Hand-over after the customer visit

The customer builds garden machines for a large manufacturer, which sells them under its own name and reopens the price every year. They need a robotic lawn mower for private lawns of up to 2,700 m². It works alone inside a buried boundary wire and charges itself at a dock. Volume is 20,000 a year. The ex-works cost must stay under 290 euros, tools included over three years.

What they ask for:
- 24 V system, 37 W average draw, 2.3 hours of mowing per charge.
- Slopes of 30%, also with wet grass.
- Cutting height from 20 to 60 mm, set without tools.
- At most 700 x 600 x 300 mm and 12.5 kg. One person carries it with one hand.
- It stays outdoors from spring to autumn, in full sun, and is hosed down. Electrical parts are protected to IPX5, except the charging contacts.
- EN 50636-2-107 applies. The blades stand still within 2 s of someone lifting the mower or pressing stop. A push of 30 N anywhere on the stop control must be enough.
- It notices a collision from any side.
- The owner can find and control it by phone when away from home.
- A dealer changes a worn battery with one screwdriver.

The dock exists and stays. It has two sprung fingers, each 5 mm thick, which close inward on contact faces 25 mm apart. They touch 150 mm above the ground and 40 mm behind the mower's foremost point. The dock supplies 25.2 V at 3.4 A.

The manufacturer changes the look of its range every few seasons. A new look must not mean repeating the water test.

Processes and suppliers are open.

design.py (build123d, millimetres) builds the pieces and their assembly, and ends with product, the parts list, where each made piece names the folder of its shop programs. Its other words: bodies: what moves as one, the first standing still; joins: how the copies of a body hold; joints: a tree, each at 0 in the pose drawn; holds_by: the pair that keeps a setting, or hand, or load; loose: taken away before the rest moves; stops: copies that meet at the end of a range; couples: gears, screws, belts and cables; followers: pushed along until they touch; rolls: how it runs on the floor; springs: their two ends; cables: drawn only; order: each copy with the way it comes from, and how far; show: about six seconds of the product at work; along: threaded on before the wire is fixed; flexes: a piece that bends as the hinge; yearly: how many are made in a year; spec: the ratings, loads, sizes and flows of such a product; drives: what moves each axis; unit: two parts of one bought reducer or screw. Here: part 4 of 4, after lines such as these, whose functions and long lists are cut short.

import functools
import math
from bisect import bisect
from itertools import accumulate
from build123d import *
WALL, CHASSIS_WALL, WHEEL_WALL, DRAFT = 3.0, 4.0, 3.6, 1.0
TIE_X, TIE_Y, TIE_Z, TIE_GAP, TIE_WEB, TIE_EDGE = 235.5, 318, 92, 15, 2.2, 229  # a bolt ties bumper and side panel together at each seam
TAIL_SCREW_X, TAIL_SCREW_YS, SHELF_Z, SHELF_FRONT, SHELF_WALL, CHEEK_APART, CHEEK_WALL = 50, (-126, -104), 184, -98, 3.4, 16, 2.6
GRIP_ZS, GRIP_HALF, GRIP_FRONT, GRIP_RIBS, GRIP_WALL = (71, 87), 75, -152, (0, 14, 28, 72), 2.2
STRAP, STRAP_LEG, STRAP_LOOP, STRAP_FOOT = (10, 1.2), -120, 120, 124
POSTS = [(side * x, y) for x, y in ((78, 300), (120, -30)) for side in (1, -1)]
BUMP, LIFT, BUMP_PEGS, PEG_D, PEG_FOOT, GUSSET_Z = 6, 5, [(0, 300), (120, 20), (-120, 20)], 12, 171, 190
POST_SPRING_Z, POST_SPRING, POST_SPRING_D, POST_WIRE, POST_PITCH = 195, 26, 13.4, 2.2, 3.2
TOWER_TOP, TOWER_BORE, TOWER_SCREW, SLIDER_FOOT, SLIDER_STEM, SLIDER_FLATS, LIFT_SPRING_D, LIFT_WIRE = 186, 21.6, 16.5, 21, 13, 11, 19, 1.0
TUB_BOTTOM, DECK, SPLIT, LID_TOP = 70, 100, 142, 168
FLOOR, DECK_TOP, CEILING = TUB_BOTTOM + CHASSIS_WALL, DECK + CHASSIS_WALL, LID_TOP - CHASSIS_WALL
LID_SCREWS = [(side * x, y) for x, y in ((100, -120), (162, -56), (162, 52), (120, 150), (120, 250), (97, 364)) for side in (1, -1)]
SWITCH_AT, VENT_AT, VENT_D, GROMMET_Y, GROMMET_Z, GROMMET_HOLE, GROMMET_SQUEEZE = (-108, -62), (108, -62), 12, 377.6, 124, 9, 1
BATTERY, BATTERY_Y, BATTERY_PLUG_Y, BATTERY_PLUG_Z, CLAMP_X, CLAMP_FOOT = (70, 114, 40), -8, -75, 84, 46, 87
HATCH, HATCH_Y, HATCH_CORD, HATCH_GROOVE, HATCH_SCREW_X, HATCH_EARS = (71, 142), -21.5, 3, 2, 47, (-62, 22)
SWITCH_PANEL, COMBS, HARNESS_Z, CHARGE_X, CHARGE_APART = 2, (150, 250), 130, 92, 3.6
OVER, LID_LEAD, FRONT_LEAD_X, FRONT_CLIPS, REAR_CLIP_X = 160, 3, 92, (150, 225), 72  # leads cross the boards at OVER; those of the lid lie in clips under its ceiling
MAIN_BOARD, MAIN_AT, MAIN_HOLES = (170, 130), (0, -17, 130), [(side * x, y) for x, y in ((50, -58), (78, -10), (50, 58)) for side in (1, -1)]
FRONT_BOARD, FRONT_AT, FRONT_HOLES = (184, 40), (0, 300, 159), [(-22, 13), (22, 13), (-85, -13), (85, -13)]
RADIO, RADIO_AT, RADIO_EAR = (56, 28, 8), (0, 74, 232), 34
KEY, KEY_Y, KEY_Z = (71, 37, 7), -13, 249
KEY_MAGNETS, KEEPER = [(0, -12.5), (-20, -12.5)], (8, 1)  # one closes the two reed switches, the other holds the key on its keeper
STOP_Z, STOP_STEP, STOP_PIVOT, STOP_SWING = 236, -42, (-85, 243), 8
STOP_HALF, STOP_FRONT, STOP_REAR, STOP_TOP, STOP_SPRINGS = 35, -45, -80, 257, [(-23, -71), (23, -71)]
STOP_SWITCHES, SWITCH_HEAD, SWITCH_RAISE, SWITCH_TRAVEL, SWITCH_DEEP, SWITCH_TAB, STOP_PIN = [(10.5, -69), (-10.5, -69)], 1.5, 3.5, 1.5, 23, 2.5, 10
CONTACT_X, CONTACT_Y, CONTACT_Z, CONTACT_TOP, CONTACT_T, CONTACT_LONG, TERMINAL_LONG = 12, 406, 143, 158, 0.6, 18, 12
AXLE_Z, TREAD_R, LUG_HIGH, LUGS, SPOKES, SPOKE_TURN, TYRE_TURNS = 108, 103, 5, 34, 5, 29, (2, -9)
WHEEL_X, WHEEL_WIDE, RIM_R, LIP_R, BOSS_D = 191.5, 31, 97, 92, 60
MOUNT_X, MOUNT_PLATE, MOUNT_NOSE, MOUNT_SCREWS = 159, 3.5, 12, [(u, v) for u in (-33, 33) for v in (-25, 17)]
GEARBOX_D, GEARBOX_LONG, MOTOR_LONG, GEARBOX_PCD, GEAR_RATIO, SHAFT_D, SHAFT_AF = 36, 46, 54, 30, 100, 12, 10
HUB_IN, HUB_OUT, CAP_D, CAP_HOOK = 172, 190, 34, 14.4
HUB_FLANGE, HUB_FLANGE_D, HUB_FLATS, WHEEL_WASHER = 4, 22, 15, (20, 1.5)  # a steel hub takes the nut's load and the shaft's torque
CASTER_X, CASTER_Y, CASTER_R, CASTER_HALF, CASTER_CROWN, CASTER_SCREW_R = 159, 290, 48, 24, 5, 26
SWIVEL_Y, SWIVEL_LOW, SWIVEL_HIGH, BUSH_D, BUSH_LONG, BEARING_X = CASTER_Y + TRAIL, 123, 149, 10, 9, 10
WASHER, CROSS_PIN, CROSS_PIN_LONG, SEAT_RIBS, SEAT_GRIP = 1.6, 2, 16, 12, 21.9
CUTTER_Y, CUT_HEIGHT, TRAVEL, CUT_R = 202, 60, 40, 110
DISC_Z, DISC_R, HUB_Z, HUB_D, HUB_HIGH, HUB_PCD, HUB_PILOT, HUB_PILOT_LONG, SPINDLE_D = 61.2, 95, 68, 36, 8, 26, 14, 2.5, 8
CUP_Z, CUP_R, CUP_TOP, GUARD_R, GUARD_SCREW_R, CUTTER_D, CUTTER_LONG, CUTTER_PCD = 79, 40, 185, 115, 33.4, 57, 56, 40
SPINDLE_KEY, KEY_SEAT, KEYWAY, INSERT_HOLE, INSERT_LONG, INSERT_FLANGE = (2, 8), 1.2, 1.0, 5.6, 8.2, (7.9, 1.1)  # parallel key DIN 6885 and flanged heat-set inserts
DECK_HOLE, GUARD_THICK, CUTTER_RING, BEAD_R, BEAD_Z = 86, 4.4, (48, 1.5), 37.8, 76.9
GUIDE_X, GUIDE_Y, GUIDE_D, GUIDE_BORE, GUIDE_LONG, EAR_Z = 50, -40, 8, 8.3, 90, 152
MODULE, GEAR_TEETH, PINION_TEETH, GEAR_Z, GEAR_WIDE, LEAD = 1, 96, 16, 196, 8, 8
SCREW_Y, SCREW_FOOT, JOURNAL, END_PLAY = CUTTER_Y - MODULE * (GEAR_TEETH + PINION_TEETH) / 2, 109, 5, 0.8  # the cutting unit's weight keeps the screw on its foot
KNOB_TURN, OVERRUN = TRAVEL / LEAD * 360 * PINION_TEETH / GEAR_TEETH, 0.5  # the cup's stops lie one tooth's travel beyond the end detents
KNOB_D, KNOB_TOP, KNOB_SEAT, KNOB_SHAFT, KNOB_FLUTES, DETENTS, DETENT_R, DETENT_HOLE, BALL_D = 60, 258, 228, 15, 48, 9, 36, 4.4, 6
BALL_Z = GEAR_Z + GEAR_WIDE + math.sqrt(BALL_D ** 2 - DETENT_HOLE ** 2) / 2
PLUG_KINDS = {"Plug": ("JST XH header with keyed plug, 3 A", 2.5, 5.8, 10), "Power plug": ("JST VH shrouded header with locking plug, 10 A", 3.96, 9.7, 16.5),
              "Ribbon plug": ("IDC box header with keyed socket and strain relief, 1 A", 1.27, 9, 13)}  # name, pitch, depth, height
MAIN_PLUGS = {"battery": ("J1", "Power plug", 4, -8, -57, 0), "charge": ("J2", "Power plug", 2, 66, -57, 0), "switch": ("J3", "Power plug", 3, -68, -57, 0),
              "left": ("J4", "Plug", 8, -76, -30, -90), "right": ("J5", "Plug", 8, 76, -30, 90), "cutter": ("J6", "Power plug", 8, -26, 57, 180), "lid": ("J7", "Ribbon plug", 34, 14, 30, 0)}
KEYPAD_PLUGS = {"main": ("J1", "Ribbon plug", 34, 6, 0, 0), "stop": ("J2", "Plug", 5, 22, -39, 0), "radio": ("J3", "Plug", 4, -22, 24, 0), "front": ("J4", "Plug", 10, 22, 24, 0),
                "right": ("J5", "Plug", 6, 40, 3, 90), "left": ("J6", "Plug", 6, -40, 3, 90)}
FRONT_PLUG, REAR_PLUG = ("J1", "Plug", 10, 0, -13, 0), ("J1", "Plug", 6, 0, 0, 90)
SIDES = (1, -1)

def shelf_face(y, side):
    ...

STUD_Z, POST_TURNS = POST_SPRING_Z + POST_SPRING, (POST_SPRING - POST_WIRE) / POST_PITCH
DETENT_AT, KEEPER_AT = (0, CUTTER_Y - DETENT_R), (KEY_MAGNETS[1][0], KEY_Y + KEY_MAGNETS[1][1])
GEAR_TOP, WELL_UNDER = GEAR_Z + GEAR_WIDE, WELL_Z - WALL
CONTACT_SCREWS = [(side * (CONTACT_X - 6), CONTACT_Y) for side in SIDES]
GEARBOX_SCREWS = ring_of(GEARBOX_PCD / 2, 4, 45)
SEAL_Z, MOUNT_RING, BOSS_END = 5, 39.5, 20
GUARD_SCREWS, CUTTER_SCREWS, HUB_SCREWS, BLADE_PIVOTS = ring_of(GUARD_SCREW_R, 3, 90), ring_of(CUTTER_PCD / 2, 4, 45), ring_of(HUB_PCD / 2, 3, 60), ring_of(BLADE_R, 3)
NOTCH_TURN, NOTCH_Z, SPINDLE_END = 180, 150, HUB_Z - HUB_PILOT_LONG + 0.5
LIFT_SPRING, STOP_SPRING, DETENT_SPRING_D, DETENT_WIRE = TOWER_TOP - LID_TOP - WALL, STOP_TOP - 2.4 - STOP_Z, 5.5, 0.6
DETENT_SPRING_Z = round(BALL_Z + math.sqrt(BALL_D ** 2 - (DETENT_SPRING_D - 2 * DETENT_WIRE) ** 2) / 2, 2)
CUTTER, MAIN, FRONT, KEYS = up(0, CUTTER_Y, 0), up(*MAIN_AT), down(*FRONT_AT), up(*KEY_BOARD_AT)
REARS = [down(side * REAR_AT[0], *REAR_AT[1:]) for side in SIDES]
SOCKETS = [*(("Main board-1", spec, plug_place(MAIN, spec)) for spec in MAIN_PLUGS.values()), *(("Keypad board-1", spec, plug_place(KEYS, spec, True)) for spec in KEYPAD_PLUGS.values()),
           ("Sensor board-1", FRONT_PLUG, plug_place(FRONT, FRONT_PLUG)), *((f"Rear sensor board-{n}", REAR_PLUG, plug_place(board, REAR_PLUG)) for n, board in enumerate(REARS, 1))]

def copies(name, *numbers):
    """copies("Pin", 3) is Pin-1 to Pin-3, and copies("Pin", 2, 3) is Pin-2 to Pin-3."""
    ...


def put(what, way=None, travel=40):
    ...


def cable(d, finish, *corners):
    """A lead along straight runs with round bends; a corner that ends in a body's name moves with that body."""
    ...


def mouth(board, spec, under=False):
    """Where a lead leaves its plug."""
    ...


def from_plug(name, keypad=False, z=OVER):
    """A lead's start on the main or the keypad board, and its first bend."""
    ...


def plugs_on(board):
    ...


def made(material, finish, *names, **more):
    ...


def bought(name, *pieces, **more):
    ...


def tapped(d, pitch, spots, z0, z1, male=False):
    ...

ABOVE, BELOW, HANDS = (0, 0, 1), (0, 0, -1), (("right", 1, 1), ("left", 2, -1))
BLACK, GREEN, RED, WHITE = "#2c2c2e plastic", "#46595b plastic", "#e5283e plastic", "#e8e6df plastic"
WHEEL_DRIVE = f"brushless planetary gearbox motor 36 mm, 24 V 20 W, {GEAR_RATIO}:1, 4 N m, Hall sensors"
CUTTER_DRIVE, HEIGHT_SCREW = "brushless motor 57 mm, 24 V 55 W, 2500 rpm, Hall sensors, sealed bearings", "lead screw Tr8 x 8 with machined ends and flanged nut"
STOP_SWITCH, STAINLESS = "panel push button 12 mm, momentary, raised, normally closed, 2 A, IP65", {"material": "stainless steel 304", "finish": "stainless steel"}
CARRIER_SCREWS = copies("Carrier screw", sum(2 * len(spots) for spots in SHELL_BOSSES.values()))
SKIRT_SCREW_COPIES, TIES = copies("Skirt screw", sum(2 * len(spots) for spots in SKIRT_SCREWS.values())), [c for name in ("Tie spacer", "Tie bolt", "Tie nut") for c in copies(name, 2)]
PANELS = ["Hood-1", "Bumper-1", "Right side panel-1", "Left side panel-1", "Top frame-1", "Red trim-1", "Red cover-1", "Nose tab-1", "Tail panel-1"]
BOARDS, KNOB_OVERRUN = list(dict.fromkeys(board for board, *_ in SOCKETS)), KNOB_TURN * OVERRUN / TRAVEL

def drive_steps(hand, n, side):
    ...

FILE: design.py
def wheel_steps(hand, n, side):
    out, inward, bent = (side, 0, 0), (-side, 0, 0), f"{hand.title()} caster rod-1"
    rings = lambda k: [f"Bearing outer ring-{k}", f"Bearing inner ring-{k}"]
    return [{"group": f"{hand} caster", "steps": [put(bent), put(f"Cross pin-{2 * n - 1}", (0, -1, 0), 20), put(f"Cross pin-{2 * n}", out, 20), put(f"Thrust washer-{2 * n - 1}", out, 50), put(f"Thrust washer-{2 * n}", ABOVE),
                                                  {"group": f"{hand} roller", "steps": [put(f"Caster inner half-{n}"), put(rings(2 * n - 1), out), put(rings(2 * n), inward)]},
                                                  put(f"@{hand} roller", out, 60), put(f"Axle retainer-{n}", out), put(f"Caster outer half-{n}", out), put(copies("Caster screw", 3 * n - 2, 3 * n), out)]},
            put(f"@{hand} caster", BELOW, 60), put(f"Stem retainer-{n}", ABOVE),
            {"group": f"{hand} wheel", "steps": [put(f"Wheel-{n}"), {"put": [f"Tyre-{n}"], "in_place": "poured"}, put(f"Wheel hub-{n}", inward)]},  # the tyre is injected round the wheel
            put(f"@{hand} wheel", out, 50), put(f"Wheel washer-{n}", out), put(f"Wheel nut-{n}", out), put(f"Hub cap-{n}", out)]


def board_steps(board, plug_side, way, travel=40):
    return [{"group": board.lower(), "steps": [put(board), put(plugs_on(board), plug_side)]}, put(f"@{board.lower()}", way, travel)]


def screwed_on(copy, at):
    return {**put(copy, ABOVE, 12), "lead": POST_PITCH, "at": [*at, POST_SPRING_Z]}

def charge_wire(side, finish):
    (x, y, z), _ = from_plug("charge")
    x, run, hole, tab = x + side * PLUG_KINDS["Power plug"][1] / 2, CHARGE_X + side * CHARGE_APART / 2, side * CHARGE_APART / 2, side * CONTACT_SCREWS[0][0]
    barrel, end = CONTACT_Z - CONTACT_T - 2, CONTACT_Y - TERMINAL_LONG
    return cable(2, finish, (x, y, z), (x, y, OVER - 4), (run, -64 - 2 * side, OVER - 4), (run, -34 - 2 * side, HARNESS_Z), (run, 300 + 2 * side, HARNESS_Z), (hole, 350 + 2 * side, GROMMET_Z),
                 (hole, end - 7, GROMMET_Z), (tab, end - 7, barrel), (tab, end, barrel))


def wheel_lead(hand, side):
    """It leaves the motor's rear end along the axle, so that it follows the motor through the tub's bore."""
    start, bend = from_plug(hand)
    end, z = MOUNT_X - GEARBOX_LONG - MOTOR_LONG, AXLE_Z + 4
    return cable(3.6, "#d8b020 plastic", start, bend, (side * 101, start[1], OVER), (side * 101, start[1], z), (side * (end - 13), start[1], z), (side * (end - 13), -11, z), (side * end, -11, z))


def ribbon():
    """The lid's only lead to the tub. It lies folded in the console, long enough to lay the lid beside the tub."""
    start, end = mouth(MAIN, MAIN_PLUGS["lid"]), mouth(KEYS, KEYPAD_PLUGS["main"], True)
    folds = [(10, y, z) for y, low in ((52, 172), (-22, 182), (52, 192), (-22, 202)) for z in (low, low + 10)]
    return cable(1, "grey plastic", start, (*start[:2], folds[0][2]), *folds, (*end[:2], folds[-1][2]), end)


def rear_lead(hand, n, side):
    (x, y, z), low = mouth(REARS[n - 1], REAR_PLUG), 137
    start, bend = from_plug(hand, True, 200)
    return cable(LID_LEAD, "grey plastic", start, bend, (start[0], y, 180), (start[0], y, OVER), (x - side * 22, y, OVER), (x - side * 22, y, low), (x, y, low), (x, y, z))


def stop_wires():
    """One from each outer way of the keypad board's plug to a tab of a stop switch."""
    tabs = sorted((x + side * SWITCH_TAB, y) for x, y in STOP_SWITCHES for side in SIDES)
    (x, y, z), _ = from_plug("stop", True)
    ways = [(x + k * PLUG_KINDS["Plug"][1], y) for k in (-2, -1, 1, 2)]
    return [cable(1.4, "#d86a20 plastic", (*way, z), (*way, 202), (*tab, 202), (*tab, STOP_Z - SWITCH_DEEP)) for way, tab in zip(ways, tabs)]


product = {
    "name": "Robotic lawn mower",
    "yearly": 20000,
    "pieces": {
        **made("ASA", BLACK, "Bumper", "Right side panel", "Left side panel", "Top frame", "Tail panel", "Height knob", "Safety key", "Stop shield"),
        **made("ASA", GREEN, "Hood", "Lid", "Hub cap"),
        **made("ASA", RED, "Red trim", "Red cover", "Nose tab", "Right stripe", "Left stripe", "Stop button"),
        **made("PP-GF30", BLACK, "Tub", "Battery cover", "Blade guard"),
        **made("PP-GF30", GREEN, "Wheel"),
        **made("PA6-GF30", BLACK, "Shell carrier", "Motor mount", "Motor cup", "Battery clamp", "Blade disc", "Contact holder", "Post cap", "Bellows ring", "Caster outer half", "Caster inner half"),
        **made("acetal (POM)", WHITE, "Ball stud", "Height gear", "Height pinion"),
        **made("acetal (POM)", BLACK, "Post slider", "Post socket"),
        **made("sintered stainless steel", "stainless steel", "Wheel hub"),
        **made("TPE", "#262626 rubber", "Tyre"),
        **made("rubber EPDM", "black rubber", "Bellows"),
        **made("foam", "grey foam", "Battery pad"),
        **made("PET", "#1c1c1e plastic", "Keypad film"),  # it is clear over the four lamps
        **made("stainless steel 304", "stainless steel", "Right caster rod", "Left caster rod", "Post spring", "Lift spring", "Stop spring", "Detent spring"),
        **made("stainless steel 420", "stainless steel", "Blade"),
        **made("phosphor bronze", "nickel", "Charge contact"),
        **made("aluminium 6061-T6", "aluminium", "Disc hub"),
        **made("FR4", "#1d6b3a plastic", "Main board", "Sensor board", "Rear sensor board", "Keypad board"),
        **bought("TAPPING 4.2x13", "Clamp screw", "Knob screw"),
        **bought("TAPPING 4.2x13", "Cover screw", "Caster screw", "Guard screw", "Carrier screw", "Skirt screw", "Tail screw", "Strap screw", **STAINLESS),
        **bought("TAPPING 4.2x13", "Mount screw", finish="brass"),
        **bought("TAPPING 4.2x16", "Lid screw", **STAINLESS),
        **bought("TAPPING 4.2x19", "Nose screw", **STAINLESS),
        **bought("TAPPING 2.9x9.5", "Main board screw", "Radio screw", "Nut screw"),
        **bought("TAPPING 2.9x9.5", "Contact screw", "Cap screw", "Socket screw", "Ring screw", **STAINLESS),
        **bought("TAPPING 2.9x8", "Board screw"),
        # These three kinds and the blade screws are bought with a locking patch on the thread, which their names leave out
        **bought("ISO4762 M3x16", "Gearbox screw", **STAINLESS),
        **bought("ISO7380 M4x8", "Cutter screw", **STAINLESS),
        **bought("ISO7380 M4x10", "Disc screw", "Hub screw", **STAINLESS),
        **bought("ISO7380 M4x25", "Tie bolt", material="stainless steel 304", finish="blackened steel"),
        **bought("ISO10511 M4", "Tie nut", **STAINLESS),
        **bought("ISO7040 M8", "Wheel nut", **STAINLESS),
        **bought("ISO7089 M8", "Thrust washer", **STAINLESS),
        **bought(f"wide washer 8.4 x {WHEEL_WASHER[0]} x {WHEEL_WASHER[1]}, stainless", "Wheel washer", grams=3, **STAINLESS),
        **bought("wide washer ISO 7093, 4.3 x 12 x 1, stainless", "Hub washer", grams=0.8, **STAINLESS),
        **bought(f"parallel key DIN 6885 A {SPINDLE_KEY[0]} x {SPINDLE_KEY[0]} x {SPINDLE_KEY[1]}, stainless", "Hub key", grams=0.25, **STAINLESS),
        **bought("NYLON M3", "Sealing washer"),
        **bought(f"flanged heat-set insert M4 x {INSERT_LONG}, knurl 6.3 for a hole of {INSERT_HOLE}, brass", "Blade insert", material="brass C360", finish="brass", grams=1.4, threads=tapped(4, 0.7, [(0, 0)], 0, INSERT_LONG + INSERT_FLANGE[1])),
        **bought(f"round spacer M4 x {TIE_GAP}, bore 4.3, outside 8, nylon", "Tie spacer", material="PA6", finish=WHITE, grams=0.6),
        **bought(f"half-length grooved pin ISO 8741 3 x {STOP_PIN}, stainless", "Stop pin", grams=0.5, **STAINLESS),
        **bought(f"slotted spring pin ISO 8752 {CROSS_PIN} x {CROSS_PIN_LONG}, stainless", "Cross pin", material="stainless spring steel 301", finish="stainless steel", grams=0.24),
        **bought(f"steel disc {KEEPER[0]} x {KEEPER[1]}, nickel-plated, counterpart for magnets", "Key keeper", material="mild steel S235", finish="nickel", grams=0.4),
        **bought("BALL 6", "Detent ball"),
        **bought("MAGNET 8x3", "Sensor magnet"),
        **bought("MAGNET 6x3", "Key magnet"),
        **{f"Bearing {ring} ring": {"bought": "sealed ball bearing 608-2RS, 8 x 22 x 7", "material": "steel C45", "finish": "steel", "grams": grams} for ring, grams in (("inner", 3), ("outer", 9))},
        **bought(f"ORING {MOUNT_RING}x2", "Mount O-ring"),
        **bought(f"ORING {KNOB_SHAFT}x2", "Knob O-ring"),
        **bought(f"ORING {CUTTER_RING[0]}x{CUTTER_RING[1]}", "Cutter O-ring"),
        **bought("blade shoulder screw M4, shoulder 6 x 1.2", "Blade screw", grams=2, threads=tapped(4, 0.7, [(0, 0)], -1.2, -6.2, True), **STAINLESS),
        **bought("rotary shaft seal 12 x 22 x 7, NBR", "Shaft seal", material="rubber NBR", finish="black rubber", grams=4),
        **bought("flanged plain bush 8 x 10 x 10, plastic", "Swivel bush", material="acetal (POM)", finish="grey plastic", grams=1),
        **bought("push-on retaining ring for shaft 8, stainless", "Axle retainer", "Stem retainer", material="stainless spring steel 301", finish="stainless steel", grams=0.4),
        **bought(f"ground shaft 8 h6 x {GUIDE_LONG}, stainless", "Guide rod", material="stainless steel 420", finish="stainless steel", grams=36),
        **bought("sealing grommet for two 2 mm wires, hole 9, wall 4, EPDM", "Lead grommet", material="rubber EPDM", finish="black rubber", grams=1),
        **bought("EPDM foam sealing cord 4 mm", "Lid seal", material="foam", finish="grey foam", grams=9),
        **bought(f"EPDM foam sealing cord {HATCH_CORD} mm", "Cover seal", material="foam", finish="grey foam", grams=2),
        **bought(f"polyester webbing strap {STRAP[0]} x {STRAP[1]} with two melted screw holes, 1 kN", "Shell strap", material="PET", finish=BLACK, grams=1),
        **bought(STOP_SWITCH, "Stop switch", grams=5, threads=tapped(12, 0.75, [(0, 0)], 0, -12, True), **STAINLESS),
        **bought(STOP_SWITCH, "Stop switch plunger", grams=0.8, **STAINLESS),
        **bought(STOP_SWITCH, "Stop switch nut", grams=1.1, threads=tapped(12, 0.75, [(0, 0)], -WALL, -WALL - 3), **STAINLESS),
        **bought("snap-in vent plug 12 mm with PTFE membrane and gasket", "Vent", material="PA6", finish=BLACK, grams=2),
        **bought("sealed snap-in rocker switch 19 x 13 with panel gasket, 24 V 10 A", "Main switch", material="PA6", finish=BLACK, grams=6),
        **bought("lithium-ion battery pack 6S2P, 24 V 6.0 Ah, with protection board, thermistor and keyed socket", "Battery", material="ABS", finish="#1f62c4 plastic", grams=720),
        **bought("4G and GPS modem module with antennas, 5 V 2 W", "Radio module", material="ABS", finish="grey plastic", grams=28),
        **bought("crimp ring terminal M3", "Ring terminal", material="copper", finish="tin", grams=1),
        **{f"{kind} {ways}-way": {"bought": f"{PLUG_KINDS[kind][0]}, {ways} ways", "material": "PA6", "finish": WHITE, "grams": round(ways * PLUG_KINDS[kind][1] * PLUG_KINDS[kind][2] / 58, 1)} for _, (_, kind, ways, *_), _ in SOCKETS},
        **bought(WHEEL_DRIVE, "Wheel gearbox", material="steel C45", finish="blackened steel", grams=250, threads=tapped(3, 0.5, GEARBOX_SCREWS, 0, -7)),
        **bought(WHEEL_DRIVE, "Wheel shaft", material="steel C45", finish="steel", grams=110, threads=tapped(8, 1.25, [(0, 0)], HUB_OUT - MOUNT_X - 0.3, HUB_OUT - MOUNT_X + 12.2, True)),
        **bought(WHEEL_DRIVE, "Wheel stator", material="steel C45", finish="zinc steel", grams=230),
        **bought(WHEEL_DRIVE, "Wheel rotor", material="steel C45", finish="steel", grams=65),
        **bought(CUTTER_DRIVE, "Cutter stator", material="steel C45", finish="zinc steel", grams=520, threads=tapped(4, 0.7, CUTTER_SCREWS, CUP_Z + WALL, CUP_Z + WALL + 7)),
        **bought(CUTTER_DRIVE, "Cutter rotor", material="steel C45", finish="steel", grams=180, threads=tapped(4, 0.7, [(0, 0)], SPINDLE_END, SPINDLE_END + 12)),
        **bought(HEIGHT_SCREW, "Lead screw", grams=33, **STAINLESS),
        **bought(HEIGHT_SCREW, "Lead nut", material="brass C360", finish="brass", grams=13),
    },
    "bodies": {
        "chassis": ["Tub-1"],
        **{f"{hand} wheel": [f"{name}-{n}" for name in ("Wheel shaft", "Wheel hub", "Wheel", "Tyre", "Wheel washer", "Wheel nut", "Hub cap")] for hand, n, _ in HANDS},
        **{f"{hand} rotor": [f"Wheel rotor-{n}"] for hand, n, _ in HANDS},
        **{f"{hand} caster": [f"{hand.title()} caster rod-1", f"Axle retainer-{n}", f"Stem retainer-{n}", *(c for name in ("Bearing inner ring", "Thrust washer", "Cross pin") for c in copies(name, 2 * n - 1, 2 * n))] for hand, n, _ in HANDS},
        **{f"{hand} roller": [f"Caster outer half-{n}", f"Caster inner half-{n}", *copies("Caster screw", 3 * n - 2, 3 * n), *copies("Bearing outer ring", 2 * n - 1, 2 * n)] for hand, n, _ in HANDS},
        "cutting unit": ["Motor cup-1", "Cutter stator-1", "Blade guard-1", "Lead nut-1", "Cutter O-ring-1", *copies("Cutter screw", 4), *copies("Guard screw", 3), *copies("Nut screw", 2)],
        "spindle": ["Cutter rotor-1", "Disc hub-1", "Hub key-1", "Hub washer-1", "Hub screw-1", "Blade disc-1", *copies("Disc screw", 3), *copies("Blade insert", 3), *copies("Blade screw", 3)],
        **{f"blade {n}": [f"Blade-{n}"] for n in (1, 2, 3)},
        "knob": ["Height knob-1", "Height gear-1", "Knob screw-1"],
        "lead screw": ["Lead screw-1", "Height pinion-1"],
        "detent": ["Detent ball-1"],
        "stop button": ["Stop button-1"],
        **{f"stop switch {n}": [f"Stop switch plunger-{n}"] for n in (1, 2)},
        "key": ["Safety key-1", *copies("Key magnet", 2)],
        "post feet": [*copies("Post slider", 4), *copies("Sensor magnet", 4)],  # each slider rises by itself, over a sensor of its own, when its corner is lifted
        "shell": ["Shell carrier-1", *copies("Sensor magnet", 5, 7), *PANELS, *copies("Ball stud", 4), *copies("Post socket", 4), *copies("Socket screw", 8), *CARRIER_SCREWS, *SKIRT_SCREW_COPIES, *copies("Tail screw", 4), *TIES],
    },
    "joins": [
        *([c, "Tub-1", "press"] for c in copies("Swivel bush", 4)), *([c, "Tub-1", "snap"] for c in ("Main switch-1", "Vent-1")), ["Lead grommet-1", "Tub-1", "snap"],
        *([c, "Lid-1", "glue"] for c in ("Right stripe-1", "Left stripe-1", "Keypad film-1", "Key keeper-1", "Stop shield-1")), ["Battery pad-1", "Battery clamp-1", "glue"], *([c, "Shell carrier-1", "glue"] for c in copies("Sensor magnet", 5, 7)),
        *([c, board, "solder"] for board in BOARDS for c in plugs_on(board)),
        *([f"{a}-{n}", f"{b}-{n}", how] for n in (1, 2) for a, b, how in (("Shaft seal", "Motor mount", "press"), ("Tyre", "Wheel", "overmould"), ("Hub cap", "Wheel", "snap"), ("Wheel hub", "Wheel", "press"))),
        *([c, f"{hand.title()} caster rod-1", "press"] for hand, n, _ in HANDS for c in (f"Axle retainer-{n}", f"Stem retainer-{n}", *copies("Cross pin", 2 * n - 1, 2 * n))),
        *([c, f"Caster inner half-{n}", "press"] for n in (1, 2) for c in copies("Bearing outer ring", 2 * n - 1, 2 * n)),
        *([c, "Lid-1", "press"] for c in copies("Stop pin", 2)), *([c, "Safety key-1", "glue"] for c in copies("Key magnet", 2)),
        *([f"{a}-{n}", f"{b}-{n}", how] for n in (1, 2, 3, 4) for a, b, how in (("Ball stud", "Post socket", "snap"), ("Sensor magnet", "Post slider", "press"))),
        *([c, "Blade disc-1", "press"] for c in copies("Blade insert", 3)),  # the knurled inserts are melted in
        *(["Post spring-1", end, "press"] for end in ("Ball stud-1", "Post slider-1")),
    ],
    "joints": [
        *(joint for hand, n, side in HANDS for joint in (
            {"name": f"{hand} wheel", "type": "hinge", "on": "chassis", "moves": f"{hand} wheel", "at": [side * WHEEL_X, 0, AXLE_Z], "axis": [-1, 0, 0]},
            {"name": f"{hand} rotor", "type": "hinge", "on": "chassis", "moves": f"{hand} rotor", "at": [side * 90, 0, AXLE_Z], "axis": [-1, 0, 0]},
            {"name": f"{hand} swivel", "type": "hinge", "on": "chassis", "moves": f"{hand} caster", "at": [side * CASTER_X, SWIVEL_Y, SWIVEL_LOW], "axis": [0, 0, 1]},
            {"name": f"{hand} roller", "type": "hinge", "on": f"{hand} caster", "moves": f"{hand} roller", "at": [side * CASTER_X, CASTER_Y, CASTER_R], "axis": [-1, 0, 0]})),
        {"name": "knob", "type": "hinge", "on": "chassis", "moves": "knob", "at": [0, CUTTER_Y, KNOB_SEAT], "axis": [0, 0, 1], "range": [-KNOB_TURN - KNOB_OVERRUN, KNOB_OVERRUN], "holds_by": ["Detent ball-1", "Height gear-1"]},
        {"name": "lead screw", "type": "hinge", "on": "chassis", "moves": "lead screw", "at": [0, SCREW_Y, GEAR_Z], "axis": [0, 0, 1]},
        {"name": "cutting height", "type": "slide", "on": "chassis", "moves": "cutting unit", "at": [0, CUTTER_Y, EAR_Z], "axis": [0, 0, 1], "range": [-TRAVEL - OVERRUN, OVERRUN]},
        {"name": "detent", "type": "slide", "on": "chassis", "moves": "detent", "at": [*DETENT_AT, BALL_Z], "axis": [0, 0, 1], "range": [0, 1.2]},
        {"name": "spindle", "type": "hinge", "on": "cutting unit", "moves": "spindle", "at": [0, CUTTER_Y, HUB_Z], "axis": [0, 0, 1]},
        *({"name": f"blade {n}", "type": "hinge", "on": "spindle", "moves": f"blade {n}", "at": [x, CUTTER_Y + y, CUT_HEIGHT], "axis": [0, 0, 1]} for n, (x, y) in enumerate(BLADE_PIVOTS, 1)),
        {"name": "stop button", "type": "hinge", "on": "chassis", "moves": "stop button", "at": [0, *STOP_PIVOT], "axis": [-1, 0, 0], "range": [0, STOP_SWING]},
        *({"name": f"stop switch {n}", "type": "slide", "on": "chassis", "moves": f"stop switch {n}", "at": [*at, STOP_Z], "axis": [0, 0, -1], "range": [0, SWITCH_TRAVEL]} for n, at in enumerate(STOP_SWITCHES, 1)),
        {"name": "key", "type": "slide", "on": "chassis", "moves": "key", "at": [0, KEY_Y, KEY_Z], "axis": [0, 0, 1], "range": [0, 20], "loose": True},
        {"name": "shell lift", "type": "slide", "on": "chassis", "moves": "post feet", "at": [0, 135, TOWER_TOP], "axis": [0, 0, 1], "range": [0, LIFT]},
        # The shell floats as far to either side as it does fore and aft
        {"name": "shell bump", "type": "slide", "on": "post feet", "moves": "shell", "at": [*POSTS[0], POST_SPRING_Z + POST_SPRING / 2], "axis": [0, 1, 0], "range": [-BUMP, BUMP], "flexes": "Post spring-1"},
    ],
    "stops": [
        {"joint": "cutting height", "at": OVERRUN, "between": ["Motor cup-1", "Lid-1"]}, {"joint": "cutting height", "at": -TRAVEL - OVERRUN, "between": ["Motor cup-1", "Tub-1"]},
        {"joint": "stop button", "at": 0, "between": ["Stop button-1", "Lid-1"]}, {"joint": "stop button", "at": STOP_SWING, "between": ["Stop button-1", "Stop switch-1"]},
        {"joint": "shell lift", "at": 0, "between": ["Post slider-1", "Lid-1"]}, {"joint": "shell lift", "at": LIFT, "between": ["Post slider-1", "Post cap-1"]},
        *({"joint": "shell bump", "at": at, "between": ["Shell carrier-1", "Lid-1"]} for at in (-BUMP, BUMP)),
    ],
    "couples": [
        *({"follows": f"{hand} rotor", "drive": f"{hand} wheel", "ratio": GEAR_RATIO, "between": [f"Wheel rotor-{n}", f"Wheel shaft-{n}"], "unit": True} for hand, n, _ in HANDS),
        {"follows": "lead screw", "drive": "knob", "ratio": -GEAR_TEETH / PINION_TEETH, "between": ["Height pinion-1", "Height gear-1"]},
        {"follows": "cutting height", "drive": "lead screw", "ratio": -LEAD / 360, "between": ["Lead nut-1", "Lead screw-1"], "unit": True},
    ],
    "followers": [{"joint": "detent", "between": ["Detent ball-1", "Height gear-1"], "toward": -1},
                  *({"joint": f"stop switch {n}", "between": [f"Stop switch plunger-{n}", "Stop button-1"], "toward": -1} for n in (1, 2))],
    "springs": [
        *({"copy": f"Post spring-{n}", "from": ["post feet", [*at, POST_SPRING_Z]], "to": ["shell", [*at, STUD_Z]]} for n, at in enumerate(POSTS, 1)),
        *({"copy": f"Lift spring-{n}", "from": ["post feet", [*at, LID_TOP + WALL]], "to": ["chassis", [*at, TOWER_TOP]]} for n, at in enumerate(POSTS, 1)),
        *({"copy": f"Stop spring-{n}", "from": ["chassis", [*at, STOP_Z]], "to": ["stop button", [*at, STOP_Z + STOP_SPRING]]} for n, at in enumerate(STOP_SPRINGS, 1)),
        {"copy": "Detent spring-1", "from": ["detent", [*DETENT_AT, DETENT_SPRING_Z]], "to": ["chassis", [*DETENT_AT, WELL_UNDER]]},
        {"copy": "Bellows-1", "from": ["cutting unit", [0, CUTTER_Y, CUP_Z - 1]], "to": ["chassis", [0, CUTTER_Y, DECK]]},
        *({"copy": f"Shell strap-{n}", "from": ["chassis", [side * TAIL_SCREW_X, STRAP_LEG, STRAP_FOOT]], "to": ["shell", [side * TAIL_SCREW_X, STRAP_LEG, shelf_face(TAIL_SCREW_YS[0], -1)]]} for _, n, side in HANDS),
    ],
    # Wheels: 0.062 N m an ampere through 100:1 at 73%, at 0.9 A and 1.6 A peak; a 35% slope asks 2.4 N m of each. Spindle: 0.08 N m an ampere, at 1.75 A and 2.5 A peak
    "drives": [*({"joint": f"{hand} wheel", "by": [f"Wheel stator-{n}", f"Wheel rotor-{n}"], "rated": 4, "peak": 7, "speed": 192} for hand, n, _ in HANDS),
               {"joint": "spindle", "by": ["Cutter stator-1", "Cutter rotor-1"], "rated": 0.14, "peak": 0.2, "speed": 15000}],
    "rolls": {"along": [0, 1, 0], "wheels": [*([f"{hand} wheel", f"Tyre-{n}"] for hand, n, _ in HANDS), *([f"{hand} roller", f"Caster outer half-{n}"] for hand, n, _ in HANDS)]},
    # Rails. Battery, 24 V (21.6 nominal), 6 A peak: J1, fuse F1 of 6.3 A, the main switch on J3, then all three drivers; D4 clamps the rail at 31 V.
    # Charge, 25.2 V 3.4 A: nose contacts, J2, switch Q3 and Q4, shunt with U8, fuse F2, battery. The controller closes it only on the dock, with the pack's thermistor between 0 and 45 C.
    # 5 V 1 A from U2: radio and the motors' Hall sensors. 3.3 V 0.3 A from U3: controller U1, tilt sensor U7, keypad and sensor boards.
    # Wheel motors: drivers U4 and U5, relays K1 and K2, J4 and J5. A shunt and the driver's comparator limit each to 1.6 A.
    # Cutter: driver U6 of 8 A, whose current amplifiers let the controller hold 2.5 A; relay K3, J6. Each motor's lead has three phases, three Hall signals and their supply.
    # Brakes need no supply: a relay that drops parts its motor from the driver. K3 then puts the cutter on three 1 ohm resistors (6.5 A, at rest in 1.5 s); K1 and K2 short the wheel motors, which creep 13 mm/s on 35%.
    # The relays, of 8 A, close with the drivers off and no current. Before each start the controller pulses the drivers with the relays open: current in a shunt shows a welded contact.
    # Stop and key have two channels, each a reed and a stop switch: A feeds the relays' coils through F3 of 0.1 A, and B wakes the drivers. Their ends lie at opposite edges of the ribbon, between grounds, and the controller compares them.
    # The keypad board, on J7, has start key and lamps and gathers the lid's leads: stop switches, radio, sensor board (loop coils, two lift sensors, a three-axis collision sensor) and both rear boards (one of each).
    # Lift at any post, tilt or a collision stops the drives; a jolt at U7 or a jump in a wheel motor's current counts as a collision. Each lead but the single wires of charge contacts and stop switches is a bundle with a core for each way that is used
    "cables": [
        *(wheel_lead(hand, side) for hand, _, side in HANDS),
        cable(3.6, "#b02020 plastic", *from_plug("battery"), (-8, -98, OVER), (0, -89, BATTERY_PLUG_Z), (0, BATTERY_PLUG_Y, BATTERY_PLUG_Z)),
        cable(3.4, "#b02020 plastic", *from_plug("switch"), (*SWITCH_AT, OVER), (*SWITCH_AT, FLOOR - SWITCH_PANEL + 20)),
        cable(3.6, "#2850b0 plastic", *from_plug("cutter"), (-36, 66, OVER), (-86, 110, 142), (-88, 165, 140), (-66, CUTTER_Y, 156, "cutting unit"), (-14, CUTTER_Y, 156, "cutting unit"), (-14, CUTTER_Y, CUP_Z + WALL + CUTTER_LONG, "cutting unit")),
        ribbon(), *(rear_lead(*hand) for hand in HANDS),
        cable(LID_LEAD, "grey plastic", *from_plug("front", True, 220), (40, 75, 220), (40, 75, OVER), (FRONT_LEAD_X, 120, OVER), (FRONT_LEAD_X, 242, OVER), (76, 268, 136), (0, FRONT_AT[1] + FRONT_PLUG[4], 136), mouth(FRONT, FRONT_PLUG)),
        cable(3, "black plastic", *from_plug("radio", True, 218), (-22, RADIO_AT[1], 218), (-22, *RADIO_AT[1:])),
        charge_wire(1, "#b02020 plastic"), charge_wire(-1, "black plastic"), *stop_wires(),
    ],
    "order": [
        put("Tub-1"), put(["Swivel bush-1", "Swivel bush-3", *copies("Guide rod", 2)], ABOVE), put(["Swivel bush-2", "Swivel bush-4", "Main switch-1", "Vent-1"], BELOW), put("Lead grommet-1", (0, 1, 0)),
        *(step for hand in HANDS for step in drive_steps(*hand)),

        {"group": "cutter", "steps": [put("Motor cup-1"), put("Cutter O-ring-1", ABOVE, 110), put(["Cutter stator-1", "Cutter rotor-1"], ABOVE, 130), put(copies("Cutter screw", 4), BELOW),
                                      put("Hub key-1", (1, 0, 0)), put("Disc hub-1", BELOW), put("Hub washer-1", BELOW), put("Hub screw-1", BELOW),
                                      put(["Lead nut-1", "Lead screw-1"], ABOVE, 90), put(copies("Nut screw", 2), ABOVE), put("Height pinion-1", ABOVE)]},
        put("@cutter", ABOVE, 140), put("Bellows-1", BELOW), put("Bellows ring-1", BELOW), put(copies("Ring screw", 6), BELOW), put("Blade guard-1", BELOW), put(copies("Guard screw", 3), BELOW),
        {"group": "disc", "steps": [put("Blade disc-1"), put(copies("Blade insert", 3), ABOVE), put(copies("Blade", 3), BELOW), put(copies("Blade screw", 3), BELOW)]}, put("@disc", BELOW), put(copies("Disc screw", 3), BELOW),
        {"group": "clamp", "steps": [put("Battery clamp-1"), put("Battery pad-1", BELOW)]}, put("@clamp", ABOVE, 70), put(copies("Clamp screw", 2), ABOVE, 70),
        *board_steps("Main board-1", ABOVE, ABOVE), put(copies("Main board screw", len(MAIN_HOLES)), ABOVE), put("Lid seal-1", ABOVE),
        {"group": "lid", "steps": [
            put("Lid-1"), put(["Right stripe-1", "Left stripe-1", "Keypad film-1", "Key keeper-1", "Knob O-ring-1"], ABOVE),
            put("Detent spring-1", BELOW, 90), put("Detent ball-1", BELOW, 90), put("Height gear-1", BELOW, 100), put("Height knob-1", ABOVE), put("Knob screw-1", BELOW, 100),
            *(put([f"Stop switch-{n}", f"Stop switch plunger-{n}"], ABOVE) for n in (1, 2)), put(copies("Stop switch nut", 2), BELOW, 100),
            *board_steps("Keypad board-1", BELOW, BELOW, 115), *(step for board in BOARDS[2:] for step in board_steps(board, BELOW, BELOW)),
            put("Radio module-1", BELOW, 110), put([*copies("Board screw", 12), *copies("Radio screw", 2)], BELOW, 115),
            put(copies("Stop spring", 2), ABOVE), put("Stop button-1", ABOVE), *(put(f"Stop pin-{n}", (side, 0, 0)) for _, n, side in HANDS), put("Stop shield-1", ABOVE),
            *(step for n in (1, 2, 3, 4) for step in ({"group": f"foot {n}", "steps": [put(f"Post slider-{n}"), put(f"Sensor magnet-{n}", BELOW)]}, put(f"@foot {n}", ABOVE))),
            put(copies("Lift spring", 4), ABOVE), put(copies("Post cap", 4), ABOVE), put(copies("Cap screw", 8), ABOVE), *(screwed_on(f"{name}-{n}", at) for n, at in enumerate(POSTS, 1) for name in ("Post spring", "Ball stud"))]},
        # The ribbon is plugged in with the lid beside the tub. Cup and knob are timed by setting both to their highest cut; the pilots then guide the lid down
        put("@lid", ABOVE, 90), put(copies("Lid screw", len(LID_SCREWS)), ABOVE),
        {"group": "contacts", "steps": [put("Contact holder-1"), put(copies("Charge contact", 2), BELOW), put(copies("Ring terminal", 2), BELOW), put(copies("Contact screw", 2), BELOW)]},
        put("@contacts", ABOVE, 50), put(copies("Nose screw", 2), ABOVE),
        *(step for hand in HANDS for step in wheel_steps(*hand)),
        {"group": "shell", "steps": [
            put("Shell carrier-1"), put(copies("Post socket", 4), ABOVE), put(copies("Socket screw", 8), ABOVE), put(copies("Sensor magnet", 5, 7), BELOW),
            put("Right side panel-1", (1, 0, 0), 60), put("Left side panel-1", (-1, 0, 0), 60),
            *(put(name, ABOVE, 100) for name in ("Hood-1", "Nose tab-1", "Red trim-1")), put("Red cover-1", (0, 0.28, 0.96), 60), put("Top frame-1", (0, -0.6, 0.8), 100), put(CARRIER_SCREWS, BELOW, 60),
            put("Bumper-1", BELOW, 130), put(SKIRT_SCREW_COPIES, BELOW), put(copies("Tie spacer", 2), BELOW), put(copies("Tie bolt", 2), (0, -1, 0), 30), put(copies("Tie nut", 2), (0, 1, 0), 8),
            put("Tail panel-1", BELOW, 130), put(copies("Tail screw", 3, 4), BELOW, 130)]},
        put("@shell", ABOVE, 220), put(copies("Shell strap", 2), BELOW), put(copies("Tail screw", 2), BELOW), put(copies("Strap screw", 2), BELOW),  # the tail's rear screws also hold the straps
        put("Battery-1", BELOW, 60), {"group": "cover", "steps": [put("Battery cover-1"), put("Cover seal-1", ABOVE)]}, put("@cover", BELOW), put(copies("Cover screw", 4), BELOW),
        {"group": "key", "steps": [put("Safety key-1"), put(copies("Key magnet", 2), BELOW)]}, put("@key", ABOVE),
    ],
    "show": [
        {"move": {"knob": -KNOB_TURN * 0.75}, "seconds": 1.2},
        {"move": {"roll": 500, "spindle": -2160}, "seconds": 2, "steady": True},
        {"move": {"shell bump": -BUMP, "spindle": -2400}, "seconds": 0.3},
        {"move": {"roll": 250, "shell bump": 0, "left swivel": 180, "right swivel": 180, "spindle": -3600}, "seconds": 1.3},
        {"move": {"stop button": STOP_SWING}, "seconds": 0.4},
        {"move": {"stop button": 0, "shell lift": LIFT}, "seconds": 0.3},
        {"move": {"shell lift": 0, "knob": 0}, "seconds": 1},
    ],
    "spec": {"size": [620, 500, 260], "grams": 11000, "volts": 24, "watts": 37, "ip": 45, "run_hours": 2.3,
             "work": [{"drive": "knob", "by": "hand", "out": "cutting height", "travel": TRAVEL, "newtons": 15}],
             # The handle lifts the mower, and carries it hanging nose down; the wheels push the tail against an obstacle
             "loads": [{"on": "Tail panel-1", "newtons": newtons, "way": way, "at": [0, GRIP_FRONT - 10, GRIP_ZS[0]]} for newtons, way in ((110, [0, 0, 1]), (110, [0, -1, 0]), (74, [0, 1, 0]))]},
}
